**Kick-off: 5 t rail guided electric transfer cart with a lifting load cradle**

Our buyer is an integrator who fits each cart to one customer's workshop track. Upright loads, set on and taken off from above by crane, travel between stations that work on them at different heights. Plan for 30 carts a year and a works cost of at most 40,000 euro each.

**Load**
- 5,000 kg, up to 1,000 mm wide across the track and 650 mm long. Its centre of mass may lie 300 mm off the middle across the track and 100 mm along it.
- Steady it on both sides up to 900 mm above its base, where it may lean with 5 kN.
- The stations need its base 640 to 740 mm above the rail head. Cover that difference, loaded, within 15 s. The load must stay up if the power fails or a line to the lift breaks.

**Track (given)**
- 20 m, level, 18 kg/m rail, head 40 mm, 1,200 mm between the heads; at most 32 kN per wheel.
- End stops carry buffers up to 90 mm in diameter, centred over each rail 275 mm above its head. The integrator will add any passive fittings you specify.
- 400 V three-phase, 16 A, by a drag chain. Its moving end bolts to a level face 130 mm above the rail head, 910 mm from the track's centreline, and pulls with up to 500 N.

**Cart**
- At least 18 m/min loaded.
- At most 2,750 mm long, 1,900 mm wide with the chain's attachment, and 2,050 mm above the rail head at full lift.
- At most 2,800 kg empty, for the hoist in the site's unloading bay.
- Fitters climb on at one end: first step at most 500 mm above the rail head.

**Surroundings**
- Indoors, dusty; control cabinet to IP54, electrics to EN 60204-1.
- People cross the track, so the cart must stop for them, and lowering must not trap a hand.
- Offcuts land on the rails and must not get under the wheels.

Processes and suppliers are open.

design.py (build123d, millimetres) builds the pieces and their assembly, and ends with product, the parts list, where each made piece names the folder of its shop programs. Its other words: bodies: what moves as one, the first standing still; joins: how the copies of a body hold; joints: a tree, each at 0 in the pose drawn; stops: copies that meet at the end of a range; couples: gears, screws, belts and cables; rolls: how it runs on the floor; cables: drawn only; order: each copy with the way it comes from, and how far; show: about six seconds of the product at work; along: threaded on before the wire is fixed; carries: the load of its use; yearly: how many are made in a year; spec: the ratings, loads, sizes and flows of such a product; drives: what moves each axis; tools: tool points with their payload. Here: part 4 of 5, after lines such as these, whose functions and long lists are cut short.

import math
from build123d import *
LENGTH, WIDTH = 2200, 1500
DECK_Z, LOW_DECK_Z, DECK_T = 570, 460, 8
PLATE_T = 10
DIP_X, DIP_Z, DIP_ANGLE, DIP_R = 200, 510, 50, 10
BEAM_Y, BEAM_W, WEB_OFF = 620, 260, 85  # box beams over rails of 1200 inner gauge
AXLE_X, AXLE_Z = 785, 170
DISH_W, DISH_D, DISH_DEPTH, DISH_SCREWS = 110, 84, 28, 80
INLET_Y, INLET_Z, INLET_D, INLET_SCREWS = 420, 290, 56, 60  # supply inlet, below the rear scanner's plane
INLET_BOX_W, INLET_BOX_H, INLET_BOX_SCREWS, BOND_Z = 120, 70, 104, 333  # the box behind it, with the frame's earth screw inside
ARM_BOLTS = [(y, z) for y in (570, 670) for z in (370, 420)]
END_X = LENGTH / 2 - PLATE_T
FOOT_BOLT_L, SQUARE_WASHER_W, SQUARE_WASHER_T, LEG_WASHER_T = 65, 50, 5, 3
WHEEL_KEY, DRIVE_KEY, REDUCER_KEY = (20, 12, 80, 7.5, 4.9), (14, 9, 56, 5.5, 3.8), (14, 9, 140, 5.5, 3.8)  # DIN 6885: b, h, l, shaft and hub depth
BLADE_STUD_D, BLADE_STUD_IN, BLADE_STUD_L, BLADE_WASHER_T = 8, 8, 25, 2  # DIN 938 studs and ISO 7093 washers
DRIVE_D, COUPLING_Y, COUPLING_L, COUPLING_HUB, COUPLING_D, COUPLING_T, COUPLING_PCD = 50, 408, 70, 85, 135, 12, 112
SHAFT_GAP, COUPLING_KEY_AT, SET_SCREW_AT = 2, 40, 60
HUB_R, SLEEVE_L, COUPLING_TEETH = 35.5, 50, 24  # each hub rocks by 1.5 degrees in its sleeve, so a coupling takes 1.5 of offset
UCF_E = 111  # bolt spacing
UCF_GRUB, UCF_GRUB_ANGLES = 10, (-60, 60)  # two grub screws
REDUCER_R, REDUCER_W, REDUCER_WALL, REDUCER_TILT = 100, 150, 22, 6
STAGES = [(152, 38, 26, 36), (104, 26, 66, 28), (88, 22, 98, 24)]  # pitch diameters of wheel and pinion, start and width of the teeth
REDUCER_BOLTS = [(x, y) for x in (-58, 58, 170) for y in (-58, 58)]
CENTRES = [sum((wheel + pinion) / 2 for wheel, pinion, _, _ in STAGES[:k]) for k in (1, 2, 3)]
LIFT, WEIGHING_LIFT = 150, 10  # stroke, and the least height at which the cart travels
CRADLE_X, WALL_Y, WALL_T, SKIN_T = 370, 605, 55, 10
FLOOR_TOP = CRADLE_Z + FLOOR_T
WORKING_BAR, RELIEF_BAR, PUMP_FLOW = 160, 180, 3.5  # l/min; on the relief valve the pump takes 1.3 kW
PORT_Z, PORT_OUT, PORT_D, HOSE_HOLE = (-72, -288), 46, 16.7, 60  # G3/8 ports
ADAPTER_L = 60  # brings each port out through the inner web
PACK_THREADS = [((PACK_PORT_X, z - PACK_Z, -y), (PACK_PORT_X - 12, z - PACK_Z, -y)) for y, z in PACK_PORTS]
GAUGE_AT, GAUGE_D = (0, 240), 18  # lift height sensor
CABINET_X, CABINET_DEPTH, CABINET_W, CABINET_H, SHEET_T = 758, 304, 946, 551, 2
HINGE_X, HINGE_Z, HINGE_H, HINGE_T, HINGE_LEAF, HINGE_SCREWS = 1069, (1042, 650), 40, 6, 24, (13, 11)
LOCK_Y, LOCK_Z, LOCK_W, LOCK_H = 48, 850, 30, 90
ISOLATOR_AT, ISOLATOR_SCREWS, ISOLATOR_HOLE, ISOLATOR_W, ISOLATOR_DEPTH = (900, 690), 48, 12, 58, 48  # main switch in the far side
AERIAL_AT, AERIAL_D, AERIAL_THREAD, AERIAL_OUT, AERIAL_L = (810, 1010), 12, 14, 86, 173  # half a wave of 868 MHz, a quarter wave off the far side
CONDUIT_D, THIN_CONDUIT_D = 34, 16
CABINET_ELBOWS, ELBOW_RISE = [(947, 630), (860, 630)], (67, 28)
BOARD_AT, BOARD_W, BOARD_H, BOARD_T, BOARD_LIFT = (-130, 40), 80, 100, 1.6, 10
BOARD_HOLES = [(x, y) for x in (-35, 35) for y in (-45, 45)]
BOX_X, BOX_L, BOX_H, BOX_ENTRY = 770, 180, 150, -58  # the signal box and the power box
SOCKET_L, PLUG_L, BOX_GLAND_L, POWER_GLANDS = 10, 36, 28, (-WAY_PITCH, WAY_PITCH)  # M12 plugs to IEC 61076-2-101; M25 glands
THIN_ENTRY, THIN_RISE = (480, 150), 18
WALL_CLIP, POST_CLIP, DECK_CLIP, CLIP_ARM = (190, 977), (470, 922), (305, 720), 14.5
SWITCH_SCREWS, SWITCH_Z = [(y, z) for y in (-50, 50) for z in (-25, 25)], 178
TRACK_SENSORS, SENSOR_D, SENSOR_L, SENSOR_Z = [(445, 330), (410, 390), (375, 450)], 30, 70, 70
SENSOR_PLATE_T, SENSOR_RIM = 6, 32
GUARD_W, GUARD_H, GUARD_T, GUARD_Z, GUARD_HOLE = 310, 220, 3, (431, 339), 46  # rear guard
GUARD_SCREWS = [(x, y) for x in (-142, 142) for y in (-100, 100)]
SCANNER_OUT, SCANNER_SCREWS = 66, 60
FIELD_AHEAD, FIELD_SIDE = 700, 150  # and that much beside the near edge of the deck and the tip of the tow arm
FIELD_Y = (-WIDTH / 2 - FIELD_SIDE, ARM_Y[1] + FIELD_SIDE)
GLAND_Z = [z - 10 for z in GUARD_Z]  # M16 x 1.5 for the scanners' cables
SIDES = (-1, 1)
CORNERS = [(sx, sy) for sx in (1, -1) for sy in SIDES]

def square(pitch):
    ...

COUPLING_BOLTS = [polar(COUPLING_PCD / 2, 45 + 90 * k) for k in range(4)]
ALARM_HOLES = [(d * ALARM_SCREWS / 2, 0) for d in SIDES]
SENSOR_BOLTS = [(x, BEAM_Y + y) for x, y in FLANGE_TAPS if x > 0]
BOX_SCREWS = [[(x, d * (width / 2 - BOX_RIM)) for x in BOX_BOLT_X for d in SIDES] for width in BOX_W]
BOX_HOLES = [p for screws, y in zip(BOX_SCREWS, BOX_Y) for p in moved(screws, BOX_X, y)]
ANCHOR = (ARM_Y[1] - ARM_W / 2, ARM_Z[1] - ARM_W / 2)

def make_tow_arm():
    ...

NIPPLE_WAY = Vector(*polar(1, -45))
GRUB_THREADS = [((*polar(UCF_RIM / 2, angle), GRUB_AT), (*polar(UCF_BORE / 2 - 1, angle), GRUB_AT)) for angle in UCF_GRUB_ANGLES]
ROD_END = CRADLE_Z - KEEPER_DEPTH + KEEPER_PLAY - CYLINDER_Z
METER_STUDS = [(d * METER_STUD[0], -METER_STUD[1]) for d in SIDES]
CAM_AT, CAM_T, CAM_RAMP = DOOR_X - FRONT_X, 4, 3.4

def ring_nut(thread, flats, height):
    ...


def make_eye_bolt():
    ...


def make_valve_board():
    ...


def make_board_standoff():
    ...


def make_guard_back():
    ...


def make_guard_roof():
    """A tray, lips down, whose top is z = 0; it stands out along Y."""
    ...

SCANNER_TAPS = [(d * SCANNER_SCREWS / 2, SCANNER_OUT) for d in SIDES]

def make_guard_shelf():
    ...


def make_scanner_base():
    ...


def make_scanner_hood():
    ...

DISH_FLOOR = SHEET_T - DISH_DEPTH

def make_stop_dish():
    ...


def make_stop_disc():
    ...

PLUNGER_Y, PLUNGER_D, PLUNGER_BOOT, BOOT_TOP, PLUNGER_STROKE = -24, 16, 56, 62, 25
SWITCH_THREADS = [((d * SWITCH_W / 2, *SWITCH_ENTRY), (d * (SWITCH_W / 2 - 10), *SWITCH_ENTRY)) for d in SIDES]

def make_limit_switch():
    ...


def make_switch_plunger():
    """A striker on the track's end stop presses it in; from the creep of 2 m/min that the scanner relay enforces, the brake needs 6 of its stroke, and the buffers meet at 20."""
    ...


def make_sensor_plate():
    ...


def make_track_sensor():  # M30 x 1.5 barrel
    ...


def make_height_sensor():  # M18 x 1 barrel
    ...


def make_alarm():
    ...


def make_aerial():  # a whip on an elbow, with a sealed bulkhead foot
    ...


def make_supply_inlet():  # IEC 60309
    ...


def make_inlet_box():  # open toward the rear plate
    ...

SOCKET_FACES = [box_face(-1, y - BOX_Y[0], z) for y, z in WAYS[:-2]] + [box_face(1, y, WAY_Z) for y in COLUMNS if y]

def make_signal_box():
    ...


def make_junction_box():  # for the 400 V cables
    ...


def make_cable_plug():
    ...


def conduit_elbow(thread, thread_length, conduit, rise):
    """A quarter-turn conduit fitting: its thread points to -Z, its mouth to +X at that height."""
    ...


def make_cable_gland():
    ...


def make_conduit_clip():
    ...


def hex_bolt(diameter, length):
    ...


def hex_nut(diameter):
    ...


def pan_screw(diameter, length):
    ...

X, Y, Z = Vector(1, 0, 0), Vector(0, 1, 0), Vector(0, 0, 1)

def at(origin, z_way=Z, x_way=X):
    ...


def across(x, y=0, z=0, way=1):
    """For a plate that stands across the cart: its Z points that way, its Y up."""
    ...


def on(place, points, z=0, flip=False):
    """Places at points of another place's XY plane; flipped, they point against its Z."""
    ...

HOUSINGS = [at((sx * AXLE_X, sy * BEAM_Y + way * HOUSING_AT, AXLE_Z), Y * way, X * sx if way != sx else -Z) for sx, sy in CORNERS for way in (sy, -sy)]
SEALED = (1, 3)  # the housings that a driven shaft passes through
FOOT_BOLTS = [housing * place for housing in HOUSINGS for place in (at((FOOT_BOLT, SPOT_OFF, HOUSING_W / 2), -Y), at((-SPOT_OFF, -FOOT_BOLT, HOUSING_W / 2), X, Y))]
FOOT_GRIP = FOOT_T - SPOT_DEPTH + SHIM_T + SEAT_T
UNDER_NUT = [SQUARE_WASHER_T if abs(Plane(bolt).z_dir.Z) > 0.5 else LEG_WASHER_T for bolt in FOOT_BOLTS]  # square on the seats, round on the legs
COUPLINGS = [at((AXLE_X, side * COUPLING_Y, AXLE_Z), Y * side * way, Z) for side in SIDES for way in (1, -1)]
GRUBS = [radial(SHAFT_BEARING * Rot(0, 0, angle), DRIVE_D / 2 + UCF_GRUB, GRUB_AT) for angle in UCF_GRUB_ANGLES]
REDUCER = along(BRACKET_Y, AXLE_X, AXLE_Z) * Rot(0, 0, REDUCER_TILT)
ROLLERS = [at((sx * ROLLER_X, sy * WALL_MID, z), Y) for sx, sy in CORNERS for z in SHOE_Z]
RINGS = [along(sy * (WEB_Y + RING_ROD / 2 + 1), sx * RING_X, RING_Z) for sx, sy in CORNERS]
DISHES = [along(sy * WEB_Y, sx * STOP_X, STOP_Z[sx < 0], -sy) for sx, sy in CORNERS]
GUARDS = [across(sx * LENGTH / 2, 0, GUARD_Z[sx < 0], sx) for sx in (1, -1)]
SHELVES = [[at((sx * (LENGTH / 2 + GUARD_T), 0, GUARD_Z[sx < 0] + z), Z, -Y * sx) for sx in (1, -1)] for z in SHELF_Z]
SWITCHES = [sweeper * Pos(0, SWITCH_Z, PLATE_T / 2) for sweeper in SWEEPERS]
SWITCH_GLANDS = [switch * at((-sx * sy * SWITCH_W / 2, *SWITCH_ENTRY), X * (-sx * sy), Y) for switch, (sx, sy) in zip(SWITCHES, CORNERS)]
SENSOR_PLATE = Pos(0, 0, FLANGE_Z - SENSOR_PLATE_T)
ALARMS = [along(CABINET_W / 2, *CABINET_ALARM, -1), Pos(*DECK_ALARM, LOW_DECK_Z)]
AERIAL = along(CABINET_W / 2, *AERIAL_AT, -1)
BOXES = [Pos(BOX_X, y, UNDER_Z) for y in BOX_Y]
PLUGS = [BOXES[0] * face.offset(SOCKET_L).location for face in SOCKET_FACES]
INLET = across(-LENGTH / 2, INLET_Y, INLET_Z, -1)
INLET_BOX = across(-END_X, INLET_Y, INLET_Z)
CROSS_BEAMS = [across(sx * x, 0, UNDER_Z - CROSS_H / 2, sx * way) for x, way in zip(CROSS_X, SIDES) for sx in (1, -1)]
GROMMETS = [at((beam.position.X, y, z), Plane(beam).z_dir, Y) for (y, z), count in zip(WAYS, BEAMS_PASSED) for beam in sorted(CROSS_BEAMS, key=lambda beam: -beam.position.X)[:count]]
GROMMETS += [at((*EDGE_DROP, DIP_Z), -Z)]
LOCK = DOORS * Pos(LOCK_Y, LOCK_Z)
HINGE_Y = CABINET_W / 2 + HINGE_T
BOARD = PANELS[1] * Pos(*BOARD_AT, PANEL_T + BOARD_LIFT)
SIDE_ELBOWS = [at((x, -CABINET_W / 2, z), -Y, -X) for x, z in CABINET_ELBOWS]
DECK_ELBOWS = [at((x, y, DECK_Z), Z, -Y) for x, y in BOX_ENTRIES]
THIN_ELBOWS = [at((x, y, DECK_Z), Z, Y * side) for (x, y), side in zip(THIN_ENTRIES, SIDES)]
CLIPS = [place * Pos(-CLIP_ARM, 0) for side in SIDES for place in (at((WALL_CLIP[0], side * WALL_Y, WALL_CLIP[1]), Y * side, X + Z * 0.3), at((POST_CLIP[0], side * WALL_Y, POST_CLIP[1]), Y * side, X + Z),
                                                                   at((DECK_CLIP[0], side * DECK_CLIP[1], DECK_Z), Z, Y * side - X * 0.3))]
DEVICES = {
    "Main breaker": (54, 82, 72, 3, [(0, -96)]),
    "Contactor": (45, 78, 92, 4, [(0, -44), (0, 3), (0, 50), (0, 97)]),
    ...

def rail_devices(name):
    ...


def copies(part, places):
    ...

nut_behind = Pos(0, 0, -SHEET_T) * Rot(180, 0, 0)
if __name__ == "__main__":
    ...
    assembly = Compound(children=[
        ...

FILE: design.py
        *rail_devices("Controller"),  # Controller
        *rail_devices("Safety relay"),  # Safety relay
        *rail_devices("Scanner relay"),  # Scanner relay
        *rail_devices("Edge relay"),  # Edge relay
        *rail_devices("Radio receiver"),  # Radio receiver
        *rail_devices("Sensor fuse"),  # Sensor fuse
        AERIAL * make_aerial(),  # Aerial-1
        AERIAL * nut_behind * ring_nut(AERIAL_D, 17, 4),  # Aerial nut-1
        BOARD * make_valve_board(),  # Valve board-1
        *copies(make_board_standoff(), on(BOARD, BOARD_HOLES, -BOARD_LIFT)),  # Board standoff
        *copies(pan_screw(3, 6), on(BOARD, BOARD_HOLES, BOARD_T)),  # Board screw

        SIDE_ELBOWS[0] * conduit_elbow(32, 14, CONDUIT_D, ELBOW_RISE[0]),  # Long elbow-1
        *copies(conduit_elbow(32, 20, CONDUIT_D, ELBOW_RISE[1]), SIDE_ELBOWS[1:] + DECK_ELBOWS),  # Conduit elbow
        *copies(ring_nut(32, 41, 6), [elbow * nut_behind for elbow in SIDE_ELBOWS]),  # Elbow nut
        *copies(conduit_elbow(20, 10, THIN_CONDUIT_D, THIN_RISE), THIN_ELBOWS),  # Small elbow
        BOXES[0] * make_signal_box(),  # Signal box-1
        *copies(make_cable_plug(), PLUGS),  # Cable plug
        BOXES[1] * make_junction_box(),  # Junction box-1
        *copies(hex_bolt(8, 20), on(Pos(0, 0, DECK_Z), BOX_HOLES)),  # Box bolt
        *copies(make_conduit_clip(), CLIPS),  # Conduit clip
        *copies(pan_screw(5, 10), [clip * Pos(CLIP_ARM, 0, 2) for clip in CLIPS]),  # Clip screw
        *copies(make_stop_dish(), DISHES),  # Stop dish
        *copies(make_stop_disc(), [dish * Pos(0, 0, DISH_FLOOR) for dish in DISHES]),  # Stop disc
        *copies(pan_screw(5, 12), [place for dish in DISHES for place in on(dish, square(DISH_SCREWS), 3)]),  # Dish screw
        *copies(make_guard_back(), GUARDS),  # Guard back
        *copies(make_guard_roof(), SHELVES[0]),  # Guard roof
        *copies(make_guard_shelf(), SHELVES[1]),  # Guard shelf
        *copies(pan_screw(6, 12), [place for guard in GUARDS for place in on(guard, GUARD_SCREWS, GUARD_T)]),  # Guard screw
        *copies(make_scanner_base(), [shelf * Pos(0, SCANNER_OUT) for shelf in SHELVES[1]]),  # Scanner base
        *copies(make_scanner_hood(), [shelf * Pos(0, SCANNER_OUT) for shelf in SHELVES[1]]),  # Scanner hood
        *copies(pan_screw(5, 10), [place for shelf in SHELVES[1] for place in on(shelf, SCANNER_TAPS, -SHEET_T, True)]),  # Scanner screw
        *copies(make_cable_gland(), [across(sx * END_X, 0, z, -sx) for sx, z in zip((1, -1), GLAND_Z)] + SWITCH_GLANDS),  # Cable gland
        *copies(make_limit_switch(), SWITCHES),  # Limit switch
        *copies(make_switch_plunger(), [switch * Pos(0, PLUNGER_Y) for switch in SWITCHES]),  # Switch plunger
        *copies(pan_screw(6, 16), [place for switch in SWITCHES for place in on(switch, SWITCH_SCREWS, 6)]),  # Switch screw
        Pos(*GAUGE_AT, DIP_Z + 10) * make_height_sensor(),  # Height sensor-1
        *copies(ring_nut(GAUGE_D, 24, 4), [Pos(*GAUGE_AT, DIP_Z), at((*GAUGE_AT, DIP_Z - DECK_T), -Z)]),  # Sensor nut
        SENSOR_PLATE * make_sensor_plate(),  # Sensor plate-1
        *copies(hex_bolt(10, 16), on(SENSOR_PLATE, SENSOR_BOLTS, 0, True)),  # Sensor plate bolt
        *copies(make_track_sensor(), on(Pos(0, 0, SENSOR_Z), TRACK_SENSORS)),  # Track sensor
        *copies(ring_nut(SENSOR_D, 36, 5), on(SENSOR_PLATE, TRACK_SENSORS, SENSOR_PLATE_T) + on(SENSOR_PLATE, TRACK_SENSORS, 0, True)),  # Track sensor nut
        *copies(make_alarm(), ALARMS),  # Alarm
        *copies(pan_screw(6, 16), [place for alarm in ALARMS for place in on(alarm, ALARM_HOLES, 5)]),  # Alarm screw
        *copies(hex_nut(6), on(ALARMS[0], ALARM_HOLES, -SHEET_T, True)),  # Alarm nut
        INLET * make_supply_inlet(),  # Supply inlet-1
        *copies(pan_screw(5, 16), on(INLET, square(INLET_SCREWS), 5)),  # Inlet screw
        INLET_BOX * make_inlet_box(),  # Inlet box-1
        *copies(pan_screw(5, 20), on(INLET, square(INLET_BOX_SCREWS))),  # Inlet box screw
        Pos(-LENGTH / 2, 0, 0) * make_tow_arm(),  # Tow arm-1
        *copies(hex_bolt(10, 20), on(across(-LENGTH / 2), ARM_BOLTS, -PLATE_T, True)),  # Arm bolt
        across(-LENGTH / 2 - PLATE_T, *ANCHOR, -1) * make_eye_bolt(),  # Cable eye-1
    ])


# ---------------------------------------------------------------- product

YELLOW, BLACK, CABINET, MOTOR_GREY, OXIDE_RED = "#f7c00e paint", "#161616 paint", "#1d262c paint", "#2a3138 paint", "#5c1f1c paint"


def made(material, finish, *names):
    return {name: {"folder": name.lower().replace(" ", "_"), "material": material, "finish": finish} for name in names}


def standard(size, *names, finish="zinc steel"):
    return {name: {"bought": size, "finish": finish} for name in names}


def unit(name, *parts):
    """A bought unit: each part is its name, material, finish, grams, and its threads."""
    return {part[0]: {"bought": name, "material": part[1], "finish": part[2], "grams": part[3], **({"threads": list(part[4:])} if part[4:] else {})} for part in parts}


def thread(diameter, pitch, start, end, male=False):
    return {"male": male, "d": diameter, "pitch": pitch, "from": list(start), "to": list(end)}


def tapped(diameter, pitch, points, start, end, male=False):
    return [thread(diameter, pitch, (x, y, start), (x, y, end), male) for x, y in points]


def axial(diameter, pitch, start, end, male=False):
    return thread(diameter, pitch, (0, 0, start), (0, 0, end), male)


SWITCH_THREAD = axial(22, 1.5, 0, -14, True)
LAMP_THREAD = axial(22, 1.5, 0, -28, True)
PIECES = {
    **made("mild steel S235", YELLOW, "Bottom flange", "Outer web", "Inner web", "Diaphragm", "Dip diaphragm", "Seat plate", "Leg gusset", "Front rib", "Rear rib", "Sweeper bar", "Cross beam", "Deck rib",
           "Drive bracket", "Front plate", "Rear plate", "Trough", "Front deck", "Middle deck", "Low deck", "Step plate", "Cylinder seat", "Post pad", "Cabinet upright", "Pump tray",
           "Hatch cover", "Sensor plate", "Tow arm", "Cradle floor", "Floor keel", "Outer skin", "Inner skin", "Edge bar", "Wall rib", "Wall head", "Lift lug", "Rod head", "Front post", "Rear post", "Post foot", "Post stay"),
    **made("steel DC01", CABINET, "Cabinet shell", "Cabinet floor", "Cabinet top", "Roof", "Roof gable", "Left door", "Right door"),
    **made("mild steel S235", CABINET, "Roof spacer", "Panel boss", "Door frame", "Hinge pad", "Door tab", "Mullion rib"),
    **made("steel DC01", BLACK, "Guard back", "Guard roof", "Guard shelf"),
    **made("mild steel S235", "zinc steel", "Power panel", "Control panel"),
    **made("foam", "black rubber", "Door gasket"),
    **made("aluminium 5052-H32", "#2b2622 paint", "Name plate"),
    **made("alloy steel 42CrMo4", OXIDE_RED, "Wheel"),
    **made("mild steel S235", OXIDE_RED, "Sweeper"),
    **made("alloy steel 42CrMo4", "steel", "Driven shaft", "Idle shaft"),
    **made("steel C45", "steel", "Drive shaft"),
    **made("ductile iron", BLACK, "Bearing housing"),
    **made("mild steel S235", BLACK, "Blind cover", "Seal cover"),
    **made("ductile iron", "blackened steel", "Guide shoe"),
    **made("FR4", "green", "Valve board"),
    **made("wear steel 450 HB", "steel", "Roller track"),
    **made("steel DC01", "zinc steel", "Housing shim"),
    **made("mild steel S235", YELLOW, "Bearing hanger"),
    **made("mild steel S235", OXIDE_RED, "Sweeper blade"),

    **standard("ISO4017 M20x65", "Housing bolt", finish=YELLOW), **standard("ISO7089 M20", "Housing washer", finish=YELLOW), **standard("ISO4032 M20", "Housing nut", finish=YELLOW),
    **standard("ISO4017 M16x40", "Post bolt", finish=YELLOW), **standard("ISO7089 M16", "Post washer", finish=YELLOW),
    **standard("ISO4017 M14x50", "Hanger bolt"), **standard("ISO4032 M14", "Hanger nut"), **standard("ISO4026 M10x10", "Grub screw"),
    **standard("ISO4017 M12x30", "Cylinder bolt", "Lug bolt", finish=YELLOW), **standard("ISO4017 M12x30", "Reducer bolt"),
    **standard("ISO4017 M10x40", "Coupling bolt"), **standard("ISO7040 M10", "Coupling nut"), **standard("ISO4017 M10x20", "Sweeper bolt", "Keeper bolt", "Arm bolt"),
    **standard("ISO4017 M10x16", "Tray bolt", "Sensor plate bolt"), **standard("ISO4026 M8x8", "Set screw"),
    **standard("ISO4017 M8x25", "Cover bolt", finish=BLACK), **standard("ISO4017 M8x25", "Pump bolt"), **standard("ISO7040 M8", "Pump nut", "Blade nut"),
    **standard("ISO4017 M8x20", "Box bolt"), **standard("ISO4017 M8x12", "Cabinet bolt", "Hatch bolt"), **standard("ISO4762 M8x30", "Shoe screw"),
    **standard("ISO7045 M6x16", "Switch screw", "Alarm screw"), **standard("ISO7045 M6x12", "Panel screw", "Guard screw"), **standard("ISO4032 M6", "Alarm nut"), **standard("ISO7045 M5x20", "Inlet box screw"),
    **standard("ISO7045 M5x16", "Inlet screw"), **standard("ISO7045 M5x12", "Earth screw", "Dish screw"), **standard("ISO7045 M5x10", "Cam screw", "Clip screw", "Scanner screw", "Bonding screw"),
    **standard("ISO10642 M6x16", "Track screw"), **standard("ISO10642 M5x16", "Hinge screw", finish="blackened steel"), **standard("ISO4032 M5", "Earth nut"),
    **standard("ISO7045 M4x12", "Main switch screw"), **standard("ISO7045 M4x8", "Rail screw", "Resistor screw"), **standard("ISO7045 M3x6", "Name plate screw", "Board screw"), **standard("ISO4032 M3", "Meter nut"),
    **standard("GLAND M16", "Cable gland", finish="black plastic"),

    **unit("spherical roller bearing 22211 E, 55 x 100 x 25", ("Bearing outer ring", "bearing steel 100Cr6", "ground steel", 360), ("Bearing inner ring", "bearing steel 100Cr6", "ground steel", 480)),
    **unit("four-bolt flange bearing UCF210 for a 50 shaft, its inner ring tapped M10 for two grub screws", ("Flange housing", "cast iron", BLACK, 1670), ("Insert outer ring", "bearing steel 100Cr6 with rubber seals", "bright steel", 429),
           ("Insert inner ring", "bearing steel 100Cr6", "bright steel", 351, *[thread(UCF_GRUB, 1.5, *hole) for hole in GRUB_THREADS])),
    **unit("large washer ISO 7093 M14, 15 x 44 x 3", ("Hanger washer", "zinc steel", "zinc steel", 32)),
    **unit("large washer ISO 7093 M8, 8.4 x 24 x 2", ("Blade washer", "zinc steel", "zinc steel", 6)),
    **unit("stud DIN 938 M8 x 25, steel 8.8, zinc-plated", ("Blade stud", "zinc steel", "zinc steel", 11, axial(BLADE_STUD_D, 1.25, 0, -BLADE_STUD_IN, True), axial(BLADE_STUD_D, 1.25, 5, BLADE_STUD_L, True))),
    **unit("square plate washer for M20, 50 x 50 x 5", ("Square washer", "mild steel S235", YELLOW, 83)),
    **unit("rotary shaft seal 65 x 90 x 10, type A, nbr", ("Wheel seal", "rubber", "black rubber", 55)),
    **unit("rotary shaft seal 50 x 72 x 8, type A, nbr", ("Stub seal", "rubber", "black rubber", 34)),
    **unit("shaft circlip DIN 471 55 x 2, groove 52 x 2.15", ("Circlip", "spring steel", "blackened spring steel", 11)),
    **unit("parallel key DIN6885 A 20 x 12 x 80, steel C45", ("Wheel key", "steel C45", "bright steel", 142)),
    **unit("parallel key DIN6885 A 14 x 9 x 56, steel C45", ("Drive key", "steel C45", "bright steel", 52)),
    **unit("parallel key DIN6885 A 14 x 9 x 140, steel C45", ("Reducer key", "steel C45", "bright steel", 135)),
    **unit("weld-on lifting point, forged grade 8 D-ring 14 with its saddle, 2 t", ("Lifting ring", "forged alloy steel", YELLOW, 310), ("Ring saddle", "mild steel S235", YELLOW, 150)),
    **unit("grease nipple M8x1, DIN 71412 A, straight", ("Grease nipple", "zinc steel", "zinc steel", 4.4, axial(8, 1, -5.5, 0, True))),
    **unit("crowned gear coupling, flexible half: toothed hub of bore 50 in a flanged sleeve, 1400 N m", ("Coupling half", "steel C45", "blackened steel", 1400),
           ("Coupling hub", "steel C45", "blackened steel", 1100, thread(8, 1.25, (HUB_R, 0, SET_SCREW_AT), (DRIVE_D / 2 + DRIVE_KEY[4], 0, SET_SCREW_AT)))),
    **unit("geared brake motor: parallel-shaft helical reducer, ratio 64, 1500 N m, hollow shaft 50; motor 90L 1.5 kW 400 V 3.5 A 1420 rpm; spring brake 20 N m; encoder 1024 lines",
           ("Reducer case", "cast iron", MOTOR_GREY, 34000, *tapped(12, 1.75, REDUCER_BOLTS, 0, REDUCER_WALL - 2)), ("Reducer output", "steel", "steel", 6800), ("Slow countershaft", "steel", "steel", 2400),
           ("Fast countershaft", "steel", "steel", 1500), ("Motor frame", "aluminium", MOTOR_GREY, 6000), ("Motor stator", "electrical steel and copper", "copper", 8000), ("Motor rotor", "steel", "steel", 6500),
           ("Motor brake", "steel", "blackened steel", 3600), ("Motor encoder", "aluminium", "aluminium", 300), ("Motor cowl", "mild steel", MOTOR_GREY, 1400)),
    **unit("hydraulic cylinder 63/35 x 150, front flange, spigot rod end tapped M10, G3/8 ports with hose-burst valve, 210 bar",
           ("Cylinder barrel", "steel", YELLOW, 9800, *[thread(PORT_D, 1.337, (PORT_OUT, 0, z), (PORT_OUT - 12, 0, z)) for z in PORT_Z]),
           ("Cylinder rod", "steel, hard chromed", "chrome", 3300, axial(10, 1.5, ROD_END, ROD_END - 20))),
    **unit("spherical washer pair DIN 6319 C 21 and G 23.2, case-hardened, greased", ("Ball washer", "case-hardened steel", "bright steel", 23), ("Seat washer", "case-hardened steel", "bright steel", 90)),
    **unit("large washer ISO 7093 M10, 10.5 x 30 x 2.5", ("Keeper washer", "zinc steel", "zinc steel", 12)),
    **unit("long straight adapter G3/8 male to female, 60 mm, with face seal, 400 bar", ("Port adapter", "zinc steel", "zinc steel", 140, axial(PORT_D, 1.337, 0, -11, True), axial(PORT_D, 1.337, ADAPTER_L, ADAPTER_L - 12))),
    **unit("swaged hose end G3/8 with swivel and face seal, DN8, 250 bar", ("Hose end", "zinc steel", "zinc steel", 90, axial(PORT_D, 1.337, 0, -11, True))),
    **unit(f"hydraulic power pack 1.5 kW 400 V 3.5 A, {PUMP_FLOW} l/min up and down, {WORKING_BAR} bar, relief {RELIEF_BAR} bar, 24 V raise seat valve, 2% flow divider and combiner, "
           "behind it on each outlet a normally closed 24 V 14 W lower seat valve and a pressure transmitter 0 to 250 bar, hand lowering, and 8 l tank",
           ("Power pack", "steel and aluminium", MOTOR_GREY, 39000, *[thread(PORT_D, 1.337, *port) for port in PACK_THREADS])),
    **unit("yoke track roller NUTR 15, roller bearing 15 x 35 x 19", ("Roller hub", "bearing steel 100Cr6", "ground steel", 36), ("Roller tyre", "bearing steel 100Cr6", "ground steel", 63)),
    **unit("hardened dowel pin 15 m6 x 34, steel, ground", ("Roller pin", "bearing steel 100Cr6", "ground steel", 47)),
    **unit("pack of slotted machine shims 50 x 50, slot 17, leaves of 0.05 to 1 mm", ("Post shim", "stainless steel 304", "steel", 15)),
    **unit("self-adhesive safety edge 12 x 10, 8k2, with two corners, 4 mm overtravel", ("Safety edge", "rubber EPDM", "black rubber", 165)),
    **unit("self-adhesive safety contact frame 146 x 106, of strip 12 x 4, with two leads", ("Head edge", "rubber NBR", "#f7c00e rubber", 30)),
    **unit("self-adhesive safety contact frame 936 x 96, of strip 12 x 4, with two leads", ("Keel edge", "rubber NBR", "#f7c00e rubber", 130)),

    **unit("eye bolt DIN580 M10, 230 kg, steel C15E", ("Eye bolt", "forged steel C15E", CABINET, 93, axial(10, 1.5, -17, 0, True))),
    **unit("eye bolt DIN580 M10, 230 kg, steel C15E, zinc-plated", ("Cable eye", "forged steel C15E", "zinc steel", 93, axial(10, 1.5, -17, 0, True))),
    **unit("snap-in filter louvre 148.5, IP54", ("Louvre", "ABS", "#dfe9ec plastic", 160)),
    **unit("snap-in filter fan 148.5, 24 V 5 W, IP54", ("Filter fan", "ABS", "#dfe9ec plastic", 480)),
    **unit("cabinet hinge 48 x 40, 180 degrees", ("Hinge fixed leaf", "zinc die-cast", BLACK, 40), ("Hinge door leaf", "zinc die-cast", BLACK, 32)),
    **unit("quarter-turn cabinet lock with key-locked handle and detent, 22 mm", ("Lock case", "zinc die-cast", "chrome", 85, axial(22, 1.5, 0, -20, True)),
           ("Lock handle", "zinc die-cast", "chrome", 60, axial(5, 0.8, -CAM_AT - CAM_T, 9 - CAM_AT))),
    **unit("lock cam 42 mm with lead-in ramps, 4 thick, square 8", ("Lock cam", "zinc steel", "zinc steel", 23)),
    **unit("panel nut M22 x 1.5", ("Panel nut", "pa6", "black plastic", 2, axial(22, 1.5, 0, 5))),
    **unit("panel voltmeter 85L17, 0 to 450 V, with terminal cover", ("Voltmeter", "ABS", "#cfd8dc plastic", 90, *tapped(3, 0.5, METER_STUDS, 0, -10, True))),
    **unit("panel ammeter 85L17, scale 0 to 10 A, input 0 to 10 V", ("Ammeter", "ABS", "#cfd8dc plastic", 90, *tapped(3, 0.5, METER_STUDS, 0, -10, True))),
    **unit("one-piece push button 22 mm, 1 NO, 6 A, green", ("Start switch", "pa6 with a chromed bezel", "chrome", 36, SWITCH_THREAD), ("Start button", "pc", "#0f7a52 plastic", 4)),
    **unit("one-piece push button 22 mm, 1 NC, 6 A, red", ("Stop switch", "pa6 with a chromed bezel", "chrome", 36, SWITCH_THREAD), ("Stop button", "pc", "red plastic", 4)),
    **unit("one-piece key switch 22 mm, 2 positions, 6 A", ("Key switch", "pa6 with a chromed bezel", "chrome", 36, SWITCH_THREAD), ("Key barrel", "zinc alloy", "chrome", 30)),
    **unit("one-piece selector switch 22 mm, 3 positions, sprung to the middle, 6 A", ("Selector switch", "pa6 with a chromed bezel", "chrome", 36, SWITCH_THREAD), ("Selector knob", "pa6", "black plastic", 7)),
    **unit("one-piece emergency stop button 22 mm, 2 NC, 6 A, 30 mm head, twist release, sealed back with potted lead, IP67", ("Emergency stop switch", "pa6", "black plastic", 30, SWITCH_THREAD), ("Emergency stop head", "pa6", "red plastic", 14)),
    **unit("weld stud M5 x 12, ISO 13918 PT, mild steel", ("Door stud", "mild steel S235", "steel", 2, axial(5, 0.8, 1, 12, True))),
    **unit("toothed lock washer DIN 6797 A 5.3", ("Toothed washer", "spring steel", "zinc steel", 0.25)),
    **unit("signal lamp 22 mm, LED, 24 V, red", ("Red lamp", "pc", "red plastic", 17, LAMP_THREAD)),
    **unit("signal lamp 22 mm, LED, 24 V, amber", ("Amber lamp", "pc", "#f08a14 plastic", 17, LAMP_THREAD)),
    **unit("signal lamp 22 mm, LED, 24 V, green", ("Green lamp", "pc", "#0f7a52 plastic", 17, LAMP_THREAD)),
    **unit("DIN rail EN 60715, 35 x 7.5 x 250", ("DIN rail", "zinc steel", "zinc steel", 85)),
    **unit("frequency inverter 2.2 kW 400 V 5.1 A, 200% for 3 s, with brake chopper, encoder input and safe torque off", ("Inverter", "PC-ABS V0", "#33373b plastic", 1600)),
    **unit("braking resistor 250 ohm 100 W, 2.5 kW for 2 s, aluminium-clad, self-protecting, with leads", ("Braking resistor", "aluminium", "aluminium", 260)),
    **unit("load-break switch, 3 poles, 400 V 32 A, with terminal shrouds", ("Main switch", "PA6 V0", "black plastic", 170, *tapped(4, 0.7, square(ISOLATOR_SCREWS), -SHEET_T, -14))),
    **unit("padlockable main switch handle 64 x 64, red on yellow, IP65", ("Main switch plate", "PA6", "yellow plastic", 20), ("Main switch knob", "PA6", "red plastic", 22)),
    **unit("circuit breaker, 3 poles, D 16 A, with rail clip", ("Main breaker", "PA6 V0", "white plastic", 360)),
    **unit("circuit breaker, 2 poles, C 4 A, with rail clip", ("Control breaker", "PA6 V0", "white plastic", 230)),
    **unit("self-adhesive legend plate 22 x 12", ("Legend plate", "ABS", "white plastic", 0.3)),
    **unit("contactor 9 A AC-3 with motor protection, coil 24 V 3 W, with rail clip", ("Contactor", "PA6 V0", "grey plastic", 480)),
    **unit("power supply 400 V to 24 V 10 A, fused, with rail clip", ("Power supply", "aluminium", "aluminium", 1000)),
    **unit("terminal strip, 20 ways, 2.5 mm2, 24 A, with earth terminals, with rail clip", ("Terminal strip", "PA6 V0", "grey plastic", 220)),
    **unit("two-tier terminal strip, 48 ways, 1.5 mm2, 17 A, with rail clip", ("Control terminals", "PA6 V0", "grey plastic", 340)),
    **unit("fuse terminal 4 mm2 with a quick 3.15 A link 5 x 20, IEC 60127, with rail clip", ("Sensor fuse", "PA6 V0", "black plastic", 18)),
    **unit("programmable controller 24 V 8 W, 32 inputs, 16 outputs, 4 analogue inputs, with rail clip", ("Controller", "PC-ABS V0", "#3c4650 plastic", 480)),
    **unit("two-channel safety relay 24 V 3 W, with rail clip", ("Safety relay", "PA6 V0", "yellow plastic", 300)),
    **unit("programmable safety relay, 20 inputs, 4 outputs, with speed monitor for an encoder, 24 V 5 W, with rail clip", ("Scanner relay", "PA6 V0", "yellow plastic", 320)),
    **unit("safety edge relay for 8k2 edges, with an enabling input and two force-guided contacts in series, 24 V 2 W, with rail clip", ("Edge relay", "PA6 V0", "yellow plastic", 180)),
    **unit("radio remote control receiver 868 MHz, 24 V 2 W, 6 channels, SMA aerial socket, with rail clip", ("Radio receiver", "ABS V0", "#e07b18 plastic", 250)),
    **unit("half-wave elbow aerial 868 MHz, M12 bulkhead foot with seal, IP67, coaxial lead with SMA plug", ("Aerial", "TPU and brass", "black plastic", 55, axial(AERIAL_D, 1, 0, -AERIAL_THREAD, True))),
    **unit("lock nut M12 x 1", ("Aerial nut", "brass", "nickel", 4, axial(AERIAL_D, 1, 0, 4))),
    **unit("hexagon standoff M3 x 10, male and female", ("Board standoff", "brass", "brass", 2, axial(3, 0.5, 0, -6, True), axial(3, 0.5, BOARD_LIFT, BOARD_LIFT - 6))),
    **unit("conduit elbow M32 for 34 mm conduit, long", ("Long elbow", "pa6", "black plastic", 75, axial(32, 1.5, 0, -14, True))),
    **unit("conduit elbow M32 for 34 mm conduit", ("Conduit elbow", "pa6", "black plastic", 60, axial(32, 1.5, 0, -20, True))),
    **unit("conduit elbow M20 for 16 mm conduit", ("Small elbow", "pa6", "black plastic", 18, axial(20, 1.5, 0, -10, True))),
    **unit("lock nut M32 x 1.5", ("Elbow nut", "pa6", "black plastic", 6, axial(32, 1.5, 0, 6))),
    **unit("junction box 180 x 200 x 150, IP65, with terminals and three M25 cable glands",
           ("Junction box", "aluminium", "grey paint", 2400, *tapped(8, 1.25, BOX_SCREWS[1], 0, -13), *tapped(32, 1.5, [(BOX_ENTRY, 0)], 0, -14))),
    **unit("distribution box 180 x 270 x 150, IP65, with terminals and 22 keyed M12 sockets",
           ("Signal box", "aluminium", "grey paint", 3200, *tapped(8, 1.25, BOX_SCREWS[0], 0, -13), *tapped(32, 1.5, [(BOX_ENTRY, 0)], 0, -14),
            *[thread(12, 1, face.offset(SOCKET_L).origin, face.offset(SOCKET_L - 8).origin) for face in SOCKET_FACES])),
    **unit("keyed M12 plug, A-coded, 4 A, IP67, moulded on its cable with a cord grip", ("Cable plug", "TPU and brass", "black plastic", 18, axial(12, 1, 0, -7, True))),
    **unit("back box 120 x 120 x 70, IP65, with gasket and M25 cable gland", ("Inlet box", "aluminium", "grey paint", 520, *tapped(5, 0.8, square(INLET_BOX_SCREWS), 0, 14))),
    **unit("rubber grommet for an 18 mm hole, bore 14, 8 mm panel", ("Grommet", "rubber", "black rubber", 2)),
    **unit("P-clip 16 mm, band 12 wide, steel, M5", ("Conduit clip", "zinc steel", "zinc steel", 8)),
    **unit("recessed guard dish for a 22 mm emergency stop", ("Stop dish", "pa6", "black plastic", 60)),
    **unit("yellow ground disc for a 22 mm emergency stop", ("Stop disc", "pvc", "#e9e46a plastic", 3)),
    **unit(f"safety laser scanner, type 3, 270 degrees, 80 ms, 24 V 8 W, stop field to 3 m, set to {FIELD_AHEAD} ahead and y = {FIELD_Y[0]:g} to {FIELD_Y[1]:g}, warning field to 8 m",
           ("Scanner base", "aluminium", "#b5d3e3 paint", 850, *tapped(5, 0.8, [(x, 0) for x, _ in SCANNER_TAPS], 0, 12)), ("Scanner hood", "pc", "#a3c3d6 plastic", 250)),
    **unit("travel limit switch with sprung plunger, 25 mm stroke, 2 positive-opening NC, 10 A", ("Limit switch", "aluminium", "#cdd8dc paint", 900, *[thread(16, 1.5, *entry) for entry in SWITCH_THREADS]), ("Switch plunger", "steel", "blackened steel", 230)),
    **unit("through-beam light barrier M12, 24 V 0.5 W", ("Light barrier", "brass", "black plastic", 35, axial(12, 1, 0, SKIN_T - 1, True))),

    **unit("ultrasonic distance sensor M18, 30 to 300 mm, 24 V 1 W", ("Height sensor", "brass", "nickel", 60, axial(18, 1, 0, -50, True))),
    **unit("lock nut M18 x 1", ("Sensor nut", "brass", "nickel", 8, axial(18, 1, 0, 4))),
    **unit("inductive proximity sensor M30, quasi-flush, 22 mm, NO, 24 V 0.3 W", ("Track sensor", "brass", "nickel", 150, axial(SENSOR_D, 1.5, 0, SENSOR_L - 15, True))),
    **unit("lock nut M30 x 1.5", ("Track sensor nut", "brass", "nickel", 17, axial(SENSOR_D, 1.5, 0, 5))),
    **unit("sound and light alarm 24 V 8 W, IP65, with base gasket", ("Alarm", "pc", "red plastic", 350)),
    **unit("supply inlet IEC 60309, 5 poles, 400 V 16 A", ("Supply inlet", "pa6", "red plastic", 180)),
}
PIECES["Circlip"]["flexible"] = PIECES["Grommet"]["flexible"] = True


def n(name, *numbers):
    """Copies of a piece, by their numbers."""
    return [f"{name}-{k}" for k in numbers or (1,)]


def run(name, each, *groups):
    """Where each group has that many copies of a piece: those of these groups."""
    return [f"{name}-{(group - 1) * each + k + 1}" for group in groups or (1,) for k in range(each)]


def first(*names):
    return [f"{name}-1" for name in names]


def join(how, these, those):
    """Joins copies pair by pair, or many to one."""
    return [[a, b, how] for a, b in zip(these, those * len(these) if len(those) == 1 else those)]


def put(names, way=None, travel=60):
    return {"put": names, **({"from": list(way), "travel": travel} if way else {})}


def led(names, *moves):
    """Copies that come in by several straight moves, given from their place outward."""
    return {"put": names, "path": [[round(v, 2) for v in Vector(move)] for move in moves]}


def one_by_one(names, way, travel=60):
    return [put([name], way, travel) for name in names]


def group(name, steps, way=None, travel=60):
    return [{"group": name, "steps": steps}, put(["@" + name], way, travel)]


def way_of(place):
    return tuple(round(v, 4) for v in Plane(place).z_dir)


def each_way(names, places, travel=60):
    """Every copy comes along its own Z."""
    return [put([name], way_of(place), travel) for name, place in zip(names, places)]


HAND = {-1: "near", 1: "far"}
DOOR_NAMES = {-1: "Left door", 1: "Right door"}
CORNER_NUMBERS = list(enumerate(CORNERS, 1))
SIDE_NUMBERS = list(enumerate(SIDES, 1))
MOTOR_UNIT = first("Reducer case", "Reducer output", "Slow countershaft", "Fast countershaft", "Motor frame", "Motor stator", "Motor rotor", "Motor brake", "Motor encoder", "Motor cowl")
COVERS = [*n("Blind cover", 1), *n("Seal cover", 1), *n("Blind cover", 2), *n("Seal cover", 2), *n("Blind cover", 3, 4, 5, 6)]
SHAFTS = n("Driven shaft", 1, 2) + n("Idle shaft", 1, 2)
POST_NAMES = n("Front post", 1, 2) + n("Rear post", 1, 2)
RIBS = n("Front rib", 1, 2) + n("Rear rib", 1, 2)
OPERATORS = [("Emergency stop switch-5", "Emergency stop head-5"), ("Start switch-1", "Start button-1"), ("Start switch-2", "Start button-2"), ("Stop switch-1", "Stop button-1"), ("Key switch-1", "Key barrel-1"),
             *zip(n("Selector switch", 1, 2, 3), n("Selector knob", 1, 2, 3))]
LAMPS = n("Red lamp", 1, 2) + first("Amber lamp", "Green lamp")
DOOR_NUTS = n("Panel nut", *range(5, 18))
ON_RAILS = [(f"{name}-{k}", rail, x) for name, device in DEVICES.items() for k, (rail, x) in enumerate(device[4], 1)]


def on_door(i):
    """What both doors carry."""
    return n("Hinge door leaf", 2 * i - 1, 2 * i) + run("Hinge screw", 4, 2 * i) + n("Hinge pad", i + 2) + n("Door tab", i) + n("Door stud", i) + n("Toothed washer", i + 4) + n("Earth nut", i + 4)


def turning(k):
    return n("Wheel", k) + [SHAFTS[k - 1]] + n("Wheel key", k) + run("Bearing inner ring", 2, k) + run("Circlip", 2, k)


BODIES = {
    "frame": first("Front deck"),
    "drive axle": turning(1) + turning(2) + first("Drive shaft", "Reducer key", "Reducer output", "Insert inner ring") + run("Grub screw", 2) + run("Drive key", 4) + run("Coupling half", 4) + run("Coupling hub", 4) + run("Set screw", 4) + run("Coupling bolt", 8) + run("Coupling nut", 8),
    "near idle wheel": turning(3), "far idle wheel": turning(4),
    "slow countershaft": first("Slow countershaft"), "fast countershaft": first("Fast countershaft"), "rotor": first("Motor rotor"),
    "cradle": first("Cradle floor") + [copy for name, count in (("Outer skin", 2), ("Inner skin", 2), ("Edge bar", 4), ("Wall rib", 4), ("Wall head", 2), ("Lift lug", 2), ("Rod head", 2), ("Lug bolt", 4), ("Cylinder rod", 2),
                                                                ("Floor keel", 2), ("Safety edge", 2), ("Keel edge", 2), ("Head edge", 2), ("Ball washer", 2), ("Seat washer", 2), ("Keeper washer", 2), ("Keeper bolt", 2),
                                                                ("Guide shoe", 8), ("Shoe screw", 16), ("Roller pin", 8), ("Roller hub", 8), ("Light barrier", 2)) for copy in run(name, count)] + n("Conduit clip", 1, 4) + n("Clip screw", 1, 4),
    **{f"roller {k}": n("Roller tyre", k) for k in range(1, 9)},
    "left door": first("Left door", "Voltmeter", "Ammeter") + run("Meter nut", 4) + on_door(1),
    "right door": first("Right door", "Lock case") + [copy for pair in OPERATORS for copy in pair] + LAMPS + DOOR_NUTS + run("Legend plate", 12) + on_door(2),
    "latch": first("Lock handle", "Lock cam", "Cam screw"),
    **{f"ring {k}": n("Lifting ring", k) for k, _ in CORNER_NUMBERS},
}

# Welds are MAG fillets; the earth studs are shot on
JOINS = []
for i, side in SIDE_NUMBERS:
    flange, outer, inner, ends = n("Bottom flange", i), n("Outer web", i), n("Inner web", i), (i, i + 2)
    baffles = n("Diaphragm", *ends) + n("Dip diaphragm", *ends)
    JOINS += join("weld", outer + inner + baffles, flange) + join("weld", baffles + run("Cross beam", 4), inner) + join("weld", baffles + n("Ring saddle", *ends), outer)
    JOINS += [pair for web in (outer, inner) for pair in join("weld", n("Seat plate", *ends) + first("Front plate", "Rear plate", "Trough", "Front deck", "Middle deck", "Low deck", "Step plate"), web)]
    JOINS += join("weld", n("Cylinder seat", i) + n("Dip diaphragm", *ends), first("Trough")) + join("weld", n("Cabinet upright", i), first("Front deck"))
    skins, head = n("Outer skin", i) + n("Inner skin", i), n("Wall head", i)
    JOINS += join("weld", skins + n("Edge bar", *ends) + n("Floor keel", i), first("Cradle floor")) + join("weld", n("Edge bar", *ends) + n("Wall rib", *ends) + head, skins[1:]) + join("weld", n("Edge bar", *ends) + head + n("Lift lug", i), skins[:1])
    JOINS += join("weld", n("Hinge pad", i + 2) + n("Door tab", i) + n("Door stud", i), first(DOOR_NAMES[side]))
    JOINS += join("weld", n("Roof gable", i), first("Roof")) + join("weld", n("Roof gable", i) + n("Roof spacer", i), first("Cabinet top"))
    JOINS += join("weld", n("Guard roof", i) + n("Guard shelf", i), n("Guard back", i)) + join("press", n("Stub seal", i), n("Seal cover", i))
for k, (sx, sy) in CORNER_NUMBERS:
    i, seat = 1 + (sy > 0), n("Seat plate", k)
    JOINS += join("weld", n("Bottom flange", i) + n("Leg gusset", k) + n("Sweeper bar", k) + [RIBS[k - 1]] + first("Front plate" if sx > 0 else "Rear plate"), seat)
    JOINS += join("weld", [RIBS[k - 1]] + n("Leg gusset", k), n("Outer web", i))
    JOINS += join("weld", n("Post pad", k), first("Front deck" if sx > 0 else "Middle deck"))
    JOINS += join("weld", [POST_NAMES[k - 1]] + run("Post stay", 2, k), n("Post foot", k)) + join("weld", run("Post stay", 2, k), [POST_NAMES[k - 1]])
    JOINS += join("press", n("Wheel", k) + run("Bearing inner ring", 2, k), [SHAFTS[k - 1]]) + join("snap", run("Circlip", 2, k), [SHAFTS[k - 1]]) + join("press", run("Wheel seal", 2, k), run("Bearing housing", 2, k))
JOINS += join("weld", n("Cross beam", 1, 3) + first("Bearing hanger", "Drive bracket", "Front plate"), first("Front deck")) + join("weld", n("Cross beam", 2, 4) + first("Step plate"), first("Middle deck"))
JOINS += join("weld", run("Deck rib", 2) + first("Rear plate", "Step plate"), first("Low deck")) + join("weld", first("Front deck", "Middle deck"), first("Trough"))
JOINS += [pair for end in ("Cross beam", "Front plate") for pair in join("weld", first("Bearing hanger", "Drive bracket"), first(end))] + [pair for end in ("Cross beam-2", "Rear plate-1") for pair in join("weld", run("Deck rib", 2), [end])]
JOINS += join("weld", first("Cabinet floor", "Door frame", "Cabinet top") + run("Panel boss", 8) + run("Hinge pad", 2), first("Cabinet shell")) + join("weld", first("Roof"), first("Cabinet top"))
JOINS += join("weld", first("Cabinet floor", "Cabinet top", "Mullion rib") + run("Hinge pad", 2), first("Door frame"))
JOINS += [[f"Grommet-{k}", f"Cross beam-{b}", "snap"] for k, grommet in enumerate(GROMMETS, 1) for b, beam in enumerate(CROSS_BEAMS, 1) if abs(grommet.position.X - beam.position.X) < 1]
JOINS += join("snap", n("Grommet", len(GROMMETS)), first("Trough")) + join("glue", run("Safety edge", 2), first("Cradle floor")) + join("glue", run("Legend plate", 12), first("Right door"))
JOINS += join("glue", run("Keel edge", 2), run("Floor keel", 2)) + join("glue", run("Head edge", 2), run("Rod head", 2))
JOINS += join("glue", first("Door gasket"), first("Door frame")) + join("snap", first("Louvre", "Filter fan"), first("Cabinet shell")) + join("press", run("Roller pin", 8), run("Guide shoe", 8))
JOINS += [[name, f"DIN rail-{rail + 1}", "clamp"] for name, rail, _ in ON_RAILS]


def hinge(name, origin, axis, parent="frame", **more):
    return {"name": name, "type": "hinge", "on": parent, "moves": name, "at": list(origin), "axis": list(axis), **more}


JOINTS = [
    hinge("drive axle", (AXLE_X, 0, AXLE_Z), Y),
    *[hinge(f"{HAND[side]} idle wheel", (-AXLE_X, side * BEAM_Y, AXLE_Z), Y) for side in SIDES],
    *[hinge(name, (REDUCER * Pos(x, 0, REDUCER_W / 2)).position, Y) for name, x in zip(("slow countershaft", "fast countershaft", "rotor"), CENTRES)],
    {"name": "lift", "type": "slide", "on": "frame", "moves": "cradle", "at": [0, 0, FLOOR_TOP], "axis": [0, 0, 1], "range": [0, LIFT]},
    *[hinge(f"roller {k}", place.position, Y, "cradle") for k, place in enumerate(ROLLERS, 1)],
    hinge("right door", (HINGE_X, HINGE_Y, LOCK_Z), Z, range=[0, 180], after={"latch": 90}, holds_by="hand"),
    hinge("left door", (HINGE_X, -HINGE_Y, LOCK_Z), -Z, range=[0, 180], after={"latch": 90, "right door": 90}, holds_by="hand"),
    hinge("latch", LOCK.position, X, "right door", range=[0, 90], holds_by=first("Lock handle", "Lock case")),
    *[hinge(f"ring {k}", place.position, X * sy, range=[0, 150], slack=True, holds_by="hand") for (k, (_, sy)), place in zip(CORNER_NUMBERS, RINGS)],
]
GEAR_TRAIN = [("drive axle", "Reducer output-1"), ("slow countershaft", "Slow countershaft-1"), ("fast countershaft", "Fast countershaft-1"), ("rotor", "Motor rotor-1")]
COUPLES = [{"follows": fast[0], "drive": slow[0], "ratio": -stage[0] / stage[1], "between": [fast[1], slow[1]], "unit": True} for slow, fast, stage in zip(GEAR_TRAIN, GEAR_TRAIN[1:], STAGES)]
COUPLES += [{"follows": f"roller {k + 1}", "drive": "lift", "between": [f"Roller tyre-{k + 1}", f"Roller track-{k // 2 + 1}"], "friction": True} for k in range(8)]


# Order of assembly

def beam_steps(i, side):
    ends = (i, i + 2)
    steps = [put(n("Bottom flange", i)), put(n("Inner web", i), Z), put(n("Diaphragm", *ends) + n("Dip diaphragm", *ends), Y * side, 240), put(n("Outer web", i), Y * side)]
    steps += [put(n("Seat plate", k), X * sx, 450) for k, sx in zip(ends, (1, -1))]
    return steps + [put(n("Leg gusset", *ends) + [RIBS[k - 1] for k in ends], Y * side), put(n("Sweeper bar", *ends), -Z, 150)]


def coupling(k):
    return n("Coupling hub", k) + n("Coupling half", k)


def wheel_steps(k, side):
    steps = [put([SHAFTS[k - 1]]), put(n("Wheel key", k), Z, 30), put(n("Wheel", k), Y * side, 200)]
    for h, way in ((2 * k - 1, Y * side), (2 * k, -Y * side)):
        housing = [put(n("Bearing housing", h)), put(n("Wheel seal", h), -way, 20), put(n("Grease nipple", h), way_of(HOUSINGS[h - 1] * at((0, 0, 0), NIPPLE_WAY, Z)), 20)]
        steps += group(f"housing {h}", housing, way, 200) + [put(n("Bearing outer ring", h) + n("Bearing inner ring", h), way, 200), put(n("Circlip", h), way, 150)]
        sealed = h - 1 in SEALED
        steps += group(f"cover {h}", [put([COVERS[h - 1]]), put(n("Stub seal", k), way, 20)], way, 150) if sealed else [put([COVERS[h - 1]], way)]
        steps += [put(run("Cover bolt", 6, h), way, 40)]
    if k <= 2:
        steps += [put(n("Drive key", k), Z, 30), put(coupling(2 * k - 1), -Y * side, 90), put(n("Set screw", 2 * k - 1), Z, 30)]
    return steps


def wall_steps(i, side):
    ends = (i, i + 2)
    return [put(n("Inner skin", i), Z), put(n("Edge bar", *ends) + n("Wall rib", *ends), Y * side), put(n("Wall head", i), Z), put(n("Outer skin", i), Y * side), put(n("Lift lug", i), Y * side)]


def door_steps(i, side):
    return [put(first(DOOR_NAMES[side])), put(n("Hinge pad", i + 2) + n("Door stud", i), -X, 40), put(n("Door tab", i), -Y * side, 20), put(n("Toothed washer", i + 4), -X, 40), put(n("Earth nut", i + 4), -X, 40)]


def panel_steps(i, plate):
    steps = [put(first(plate)), put(run("DIN rail", 2, i), X), put(run("Rail screw", 4, i), X, 20)]
    steps += [put([name], Y, 260) for name, rail, _ in sorted(ON_RAILS, key=lambda device: device[2]) if rail // 2 == i - 1]
    if i == 1:
        return steps + [put(first("Inverter"), X), put(run("Rail screw", 4, 3), X, 20), put(first("Braking resistor"), X), put(run("Resistor screw", 2), X, 20)]
    return steps + [put(run("Board standoff", 4), X, 20), put(first("Valve board"), X, 20), put(run("Board screw", 4), X, 20)]


ORDER = [
    *group("near beam", beam_steps(1, -1)), put(run("Cross beam", 4), Y), *group("far beam", beam_steps(2, 1), Y),
    put(first("Front plate"), X), put(first("Rear plate"), -X), put(run("Deck rib", 2) + first("Drive bracket", "Bearing hanger"), Z, 500),
    *one_by_one(first("Trough", "Low deck", "Step plate", "Middle deck", "Front deck"), Z, 200), put(run("Cylinder seat", 2) + run("Post pad", 4) + run("Cabinet upright", 2), Z, 100),
]
ORDER += [put(n("Ring saddle", k) + n("Lifting ring", k), Y * sy) for k, (_, sy) in CORNER_NUMBERS]
ORDER += [put(n("Toothed washer", 7), X, 20), put(first("Bonding screw"), X, 20), put(first("Inlet box"), X, 90), put(run("Inlet box screw", 4), -X, 30)]
ORDER += [put([f"Grommet-{k}"], -Vector(way_of(place)), 20) for k, place in enumerate(GROMMETS, 1)] + [put(n("Cable gland", i), X * side, 20) for i, side in SIDE_NUMBERS]
for i, side in SIDE_NUMBERS:
    ORDER += [put(first(("Signal box", "Junction box")[i - 1]), -Z, 500), put(run("Box bolt", 4, i), Z, 30), put(n("Conduit elbow", i + 1), Z, 30), put(n("Small elbow", i), Z, 30)]
    ORDER += [put(n("Cylinder barrel", i) + n("Cylinder rod", i), Z, 400), put(run("Cylinder bolt", 6, i), Z, 40), put(run("Port adapter", 2, i), -Y * side, 100), put(run("Hose end", 2, i), -Y * side, 30)]
    ORDER += [put(n("Ball washer", i) + n("Seat washer", i), Z, 30), *group(f"rod head {i}", [put(n("Rod head", i)), put(n("Head edge", i), -Z, 20)], Z, 30)]
    ORDER += one_by_one(n("Keeper washer", i) + n("Keeper bolt", i), Z, 30)
ORDER += [led(n("Cable plug", k), Plane(place).z_dir * 12, -Z * 500) for k, place in sorted(enumerate(PLUGS, 1), key=lambda plug: -plug[1].position.Z)]
ORDER += [put(first("Height sensor"), -Z, 500), put(n("Sensor nut", 1), Z, 20), put(n("Sensor nut", 2), -Z, 500)]
ORDER += group("track sensors", [put(first("Sensor plate")), put(run("Track sensor", 3), Z), put(run("Track sensor nut", 3, 1), Z), put(run("Track sensor nut", 3, 2), -Z)], -Z, 200) + [put(run("Sensor plate bolt", 2), -Z, 30)]
for k, (sx, sy) in CORNER_NUMBERS:
    blade = [put(names, -X * sx, 30) for names in (run("Blade stud", 2, k), n("Sweeper blade", k), run("Blade washer", 2, k), run("Blade nut", 2, k))]
    ORDER += group(f"sweeper {k}", [put(n("Sweeper", k)), *blade], -Z, 300) + [led(run("Sweeper bolt", 2, k), X * (sx * -25), -Z * 300)]
    ORDER += group(f"wheel unit {k}", wheel_steps(k, sy), -Z, 400)
    for number, outward in zip(range(4 * k - 3, 4 * k + 1), (sy, sy, -sy, -sy)):
        way = Vector(way_of(FOOT_BOLTS[number - 1]))
        past_shaft = [X * 150] if way.Z and sx > 0 else []
        rise = FOOT_BOLT_L - FOOT_GRIP + 0.5
        ORDER += [led(n("Housing shim", number), Y * (outward * 80), *past_shaft, -Z * 400), put(n("Housing bolt", number), way, 80),
                  led(n("Square washer" if way.Z else "Housing washer", (number + 1) // 2), -way * rise, Y * (outward * 80)), led(n("Housing nut", number), -way * (rise - UNDER_NUT[number - 1]), Y * (outward * 80))]
DRIVE_STEPS = [*group("shaft", [put(first("Drive shaft")), put(first("Reducer key"), Z, 30)]), put(MOTOR_UNIT, Y, 280),
               put(first("Flange housing", "Insert outer ring", "Insert inner ring"), -Y, 180), *each_way(run("Grub screw", 2), GRUBS, 20), put(n("Drive key", 3, 4), Z, 30),
               put(coupling(2), -Y, 90), put(coupling(4), Y, 90), put(n("Set screw", 2, 4), Z, 30)]
ORDER += group("travel drive", DRIVE_STEPS, -Z, 400) + [led(run("Reducer bolt", 6), Y * 32, -Z * 400), led(run("Hanger bolt", 4), Y * 75, -Z * 400)]
for number, (x, _) in enumerate(square(UCF_E), 1):
    ORDER += [led(n(name, number), -Y * 22, X * math.copysign(40, -x), -Z * 400) for name in ("Hanger washer", "Hanger nut")]
for i, side in SIDE_NUMBERS:
    for number, place in enumerate(on(COUPLINGS[2 * i - 2], COUPLING_BOLTS), 4 * i - 3):
        aside = X * math.copysign(40, place.position.X - AXLE_X)
        ORDER += [led(n("Coupling bolt", number), Y * (side * 42), aside, -Z * 400), led(n("Coupling nut", number), Y * (side * -18), aside, -Z * 400)]
ORDER += group("power unit", [put(first("Pump tray")), put(first("Power pack"), Z), put(run("Pump bolt", 4), Z, 30), put(run("Pump nut", 4), -Z, 20), put(run("Hose end", 4, 2), X, 30)], -Z, 400)
ORDER += [put(run("Tray bolt", 4), -Z, 30), put(first("Hatch cover"), Z), put(run("Hatch bolt", 4), Z, 30)]

CRADLE_STEPS = [put(first("Cradle floor")), put(run("Floor keel", 2), -Z), *wall_steps(1, -1), *wall_steps(2, 1)]
for s in range(1, 9):
    way = X * CORNERS[(s - 1) // 2][0]
    CRADLE_STEPS += group(f"shoe {s}", [put(n("Guide shoe", s)), put(n("Roller hub", s) + n("Roller tyre", s), way), put(n("Roller pin", s), Y)], way) + [put(run("Shoe screw", 2, s), way)]
ORDER += group("cradle", CRADLE_STEPS + [put(n("Light barrier", i), Y * side) for i, side in SIDE_NUMBERS] + [put(run("Safety edge", 2) + run("Keel edge", 2), -Z, 20)], Z, 600) + [put(run("Lug bolt", 4), Z, 40)]
for k, (sx, sy) in CORNER_NUMBERS:
    post = [put(n("Post foot", k)), put([POST_NAMES[k - 1]], Z), put(run("Post stay", 2, k), Y * sy), put(n("Roller track", k), -X * sx), put(run("Track screw", 3, k), -X * sx)]
    ORDER += [put(run("Post shim", 6, k), Z, 30), {"group": f"post {k}", "steps": post}, led([f"@post {k}"], X * (sx * 40), Z * 1200),
              put(run("Post washer", 6, k), Z, 30), put(run("Post bolt", 6, k), Z)]
ORDER += each_way(run("Conduit clip", 6), CLIPS, 30) + each_way(run("Clip screw", 6), CLIPS, 30)

CABINET_STEPS = [put(first("Cabinet shell")), put(run("Panel boss", 8) + run("Hinge pad", 2), X, 350), put(first("Cabinet floor"), -Z), put(first("Door frame"), X), put(first("Mullion rib"), -X),
                 put(first("Cabinet top"), Z), put(run("Roof spacer", 2), Z), put(first("Roof"), Z, 100),
                 *[put(n("Roof gable", i), Y * side) for i, side in SIDE_NUMBERS], put(first("Door gasket"), X), put(run("Eye bolt", 2), Z, 30),
                 put(first("Aerial"), Y, 30), led(first("Aerial nut"), -Y * 40, X * 350),
                 *group("power panel", panel_steps(1, "Power panel"), X, 350), *group("control panel", panel_steps(2, "Control panel"), X, 350), put(run("Panel screw", 8), X, 30),
                 put(first("Conduit elbow"), -Y), put(first("Long elbow"), -Y), led(run("Elbow nut", 2), Y * 40, X * 400)]
for i, side in SIDE_NUMBERS:
    CABINET_STEPS += [put(run("Earth screw", 2, i), Y * side, 20), *[led(run(name, 2, i), Y * (side * -40), X * 200) for name in ("Toothed washer", "Earth nut")]]
CABINET_STEPS += [led(first("Main switch"), -Y * 40, X * 300), put(first("Main switch plate", "Main switch knob"), Y), put(run("Main switch screw", 4), Y, 20),
                  put(n("Alarm", 1), Y), put(run("Alarm screw", 2, 1), Y, 20), led(run("Alarm nut", 2), -Y * 35, X * 350)]
ORDER += group("cabinet", CABINET_STEPS, Z, 700) + [led(run("Cabinet bolt", 4), Z * 45, X * 400), put(n("Cabinet bolt", 5, 6), X, 20), put(first("Louvre"), -Y), put(first("Filter fan"), Y, 80)]
ORDER += group("left door", [*door_steps(1, -1), put(first("Voltmeter", "Ammeter"), X), put(run("Meter nut", 4), -X, 20)], X, 100)
DOOR_STEPS = [*door_steps(2, 1), put(first("Lock case", "Lock handle"), X), put(LAMPS, X), *[put(list(pair), X) for pair in OPERATORS], put(DOOR_NUTS, -X), put(run("Legend plate", 12), X, 40),
              put(first("Lock cam"), -X, 20), put(first("Cam screw"), -X, 20)]
ORDER += [{"group": "right door", "steps": DOOR_STEPS}, led(["@right door"], Y * 25, X * 100)]
for i, side in SIDE_NUMBERS:
    ORDER += [put(n("Hinge fixed leaf", k) + n("Hinge door leaf", k), Y * side, 30) for k in (2 * i - 1, 2 * i)] + [put(run("Hinge screw", 8, i), Y * side, 20)]
    guard = [put(n("Guard back", i)), put(n("Guard roof", i) + n("Guard shelf", i), -X * side), put(n("Scanner base", i) + n("Scanner hood", i), -Y, 250), put(run("Scanner screw", 2, i), -Z, 20)]
    ORDER += group(f"scanner {i}", guard, -X * side) + [put(run("Guard screw", 4, i), -X * side, 20)]
for k, (sx, sy) in CORNER_NUMBERS:
    switch = [put(n("Limit switch", k) + n("Switch plunger", k)), put(n("Cable gland", k + 2), -Y * sy, 20)]
    ORDER += group(f"limit switch {k}", switch, -Z, 200) + [put(run("Switch screw", 4, k), X * sx, 20)]
    stop = [put(n("Stop dish", k)), put(n("Stop disc", k), Y * sy, 40), put(n("Emergency stop switch", k) + n("Emergency stop head", k), Y * sy), put(n("Panel nut", k), -Y * sy)]
    ORDER += group(f"emergency stop {k}", stop, Y * sy, 100) + [put(run("Dish screw", 4, k), Y * sy, 20)]
ORDER += [put(first("Supply inlet"), -X), put(run("Inlet screw", 4), -X, 20), put(first("Tow arm"), -X), put(run("Arm bolt", 4) + first("Cable eye"), -X, 30)]
ORDER += [put(n("Alarm", 2), Z), put(run("Alarm screw", 2, 2), Z, 20), put(first("Name plate"), X, 20), put(run("Name plate screw", 4), X, 20)]
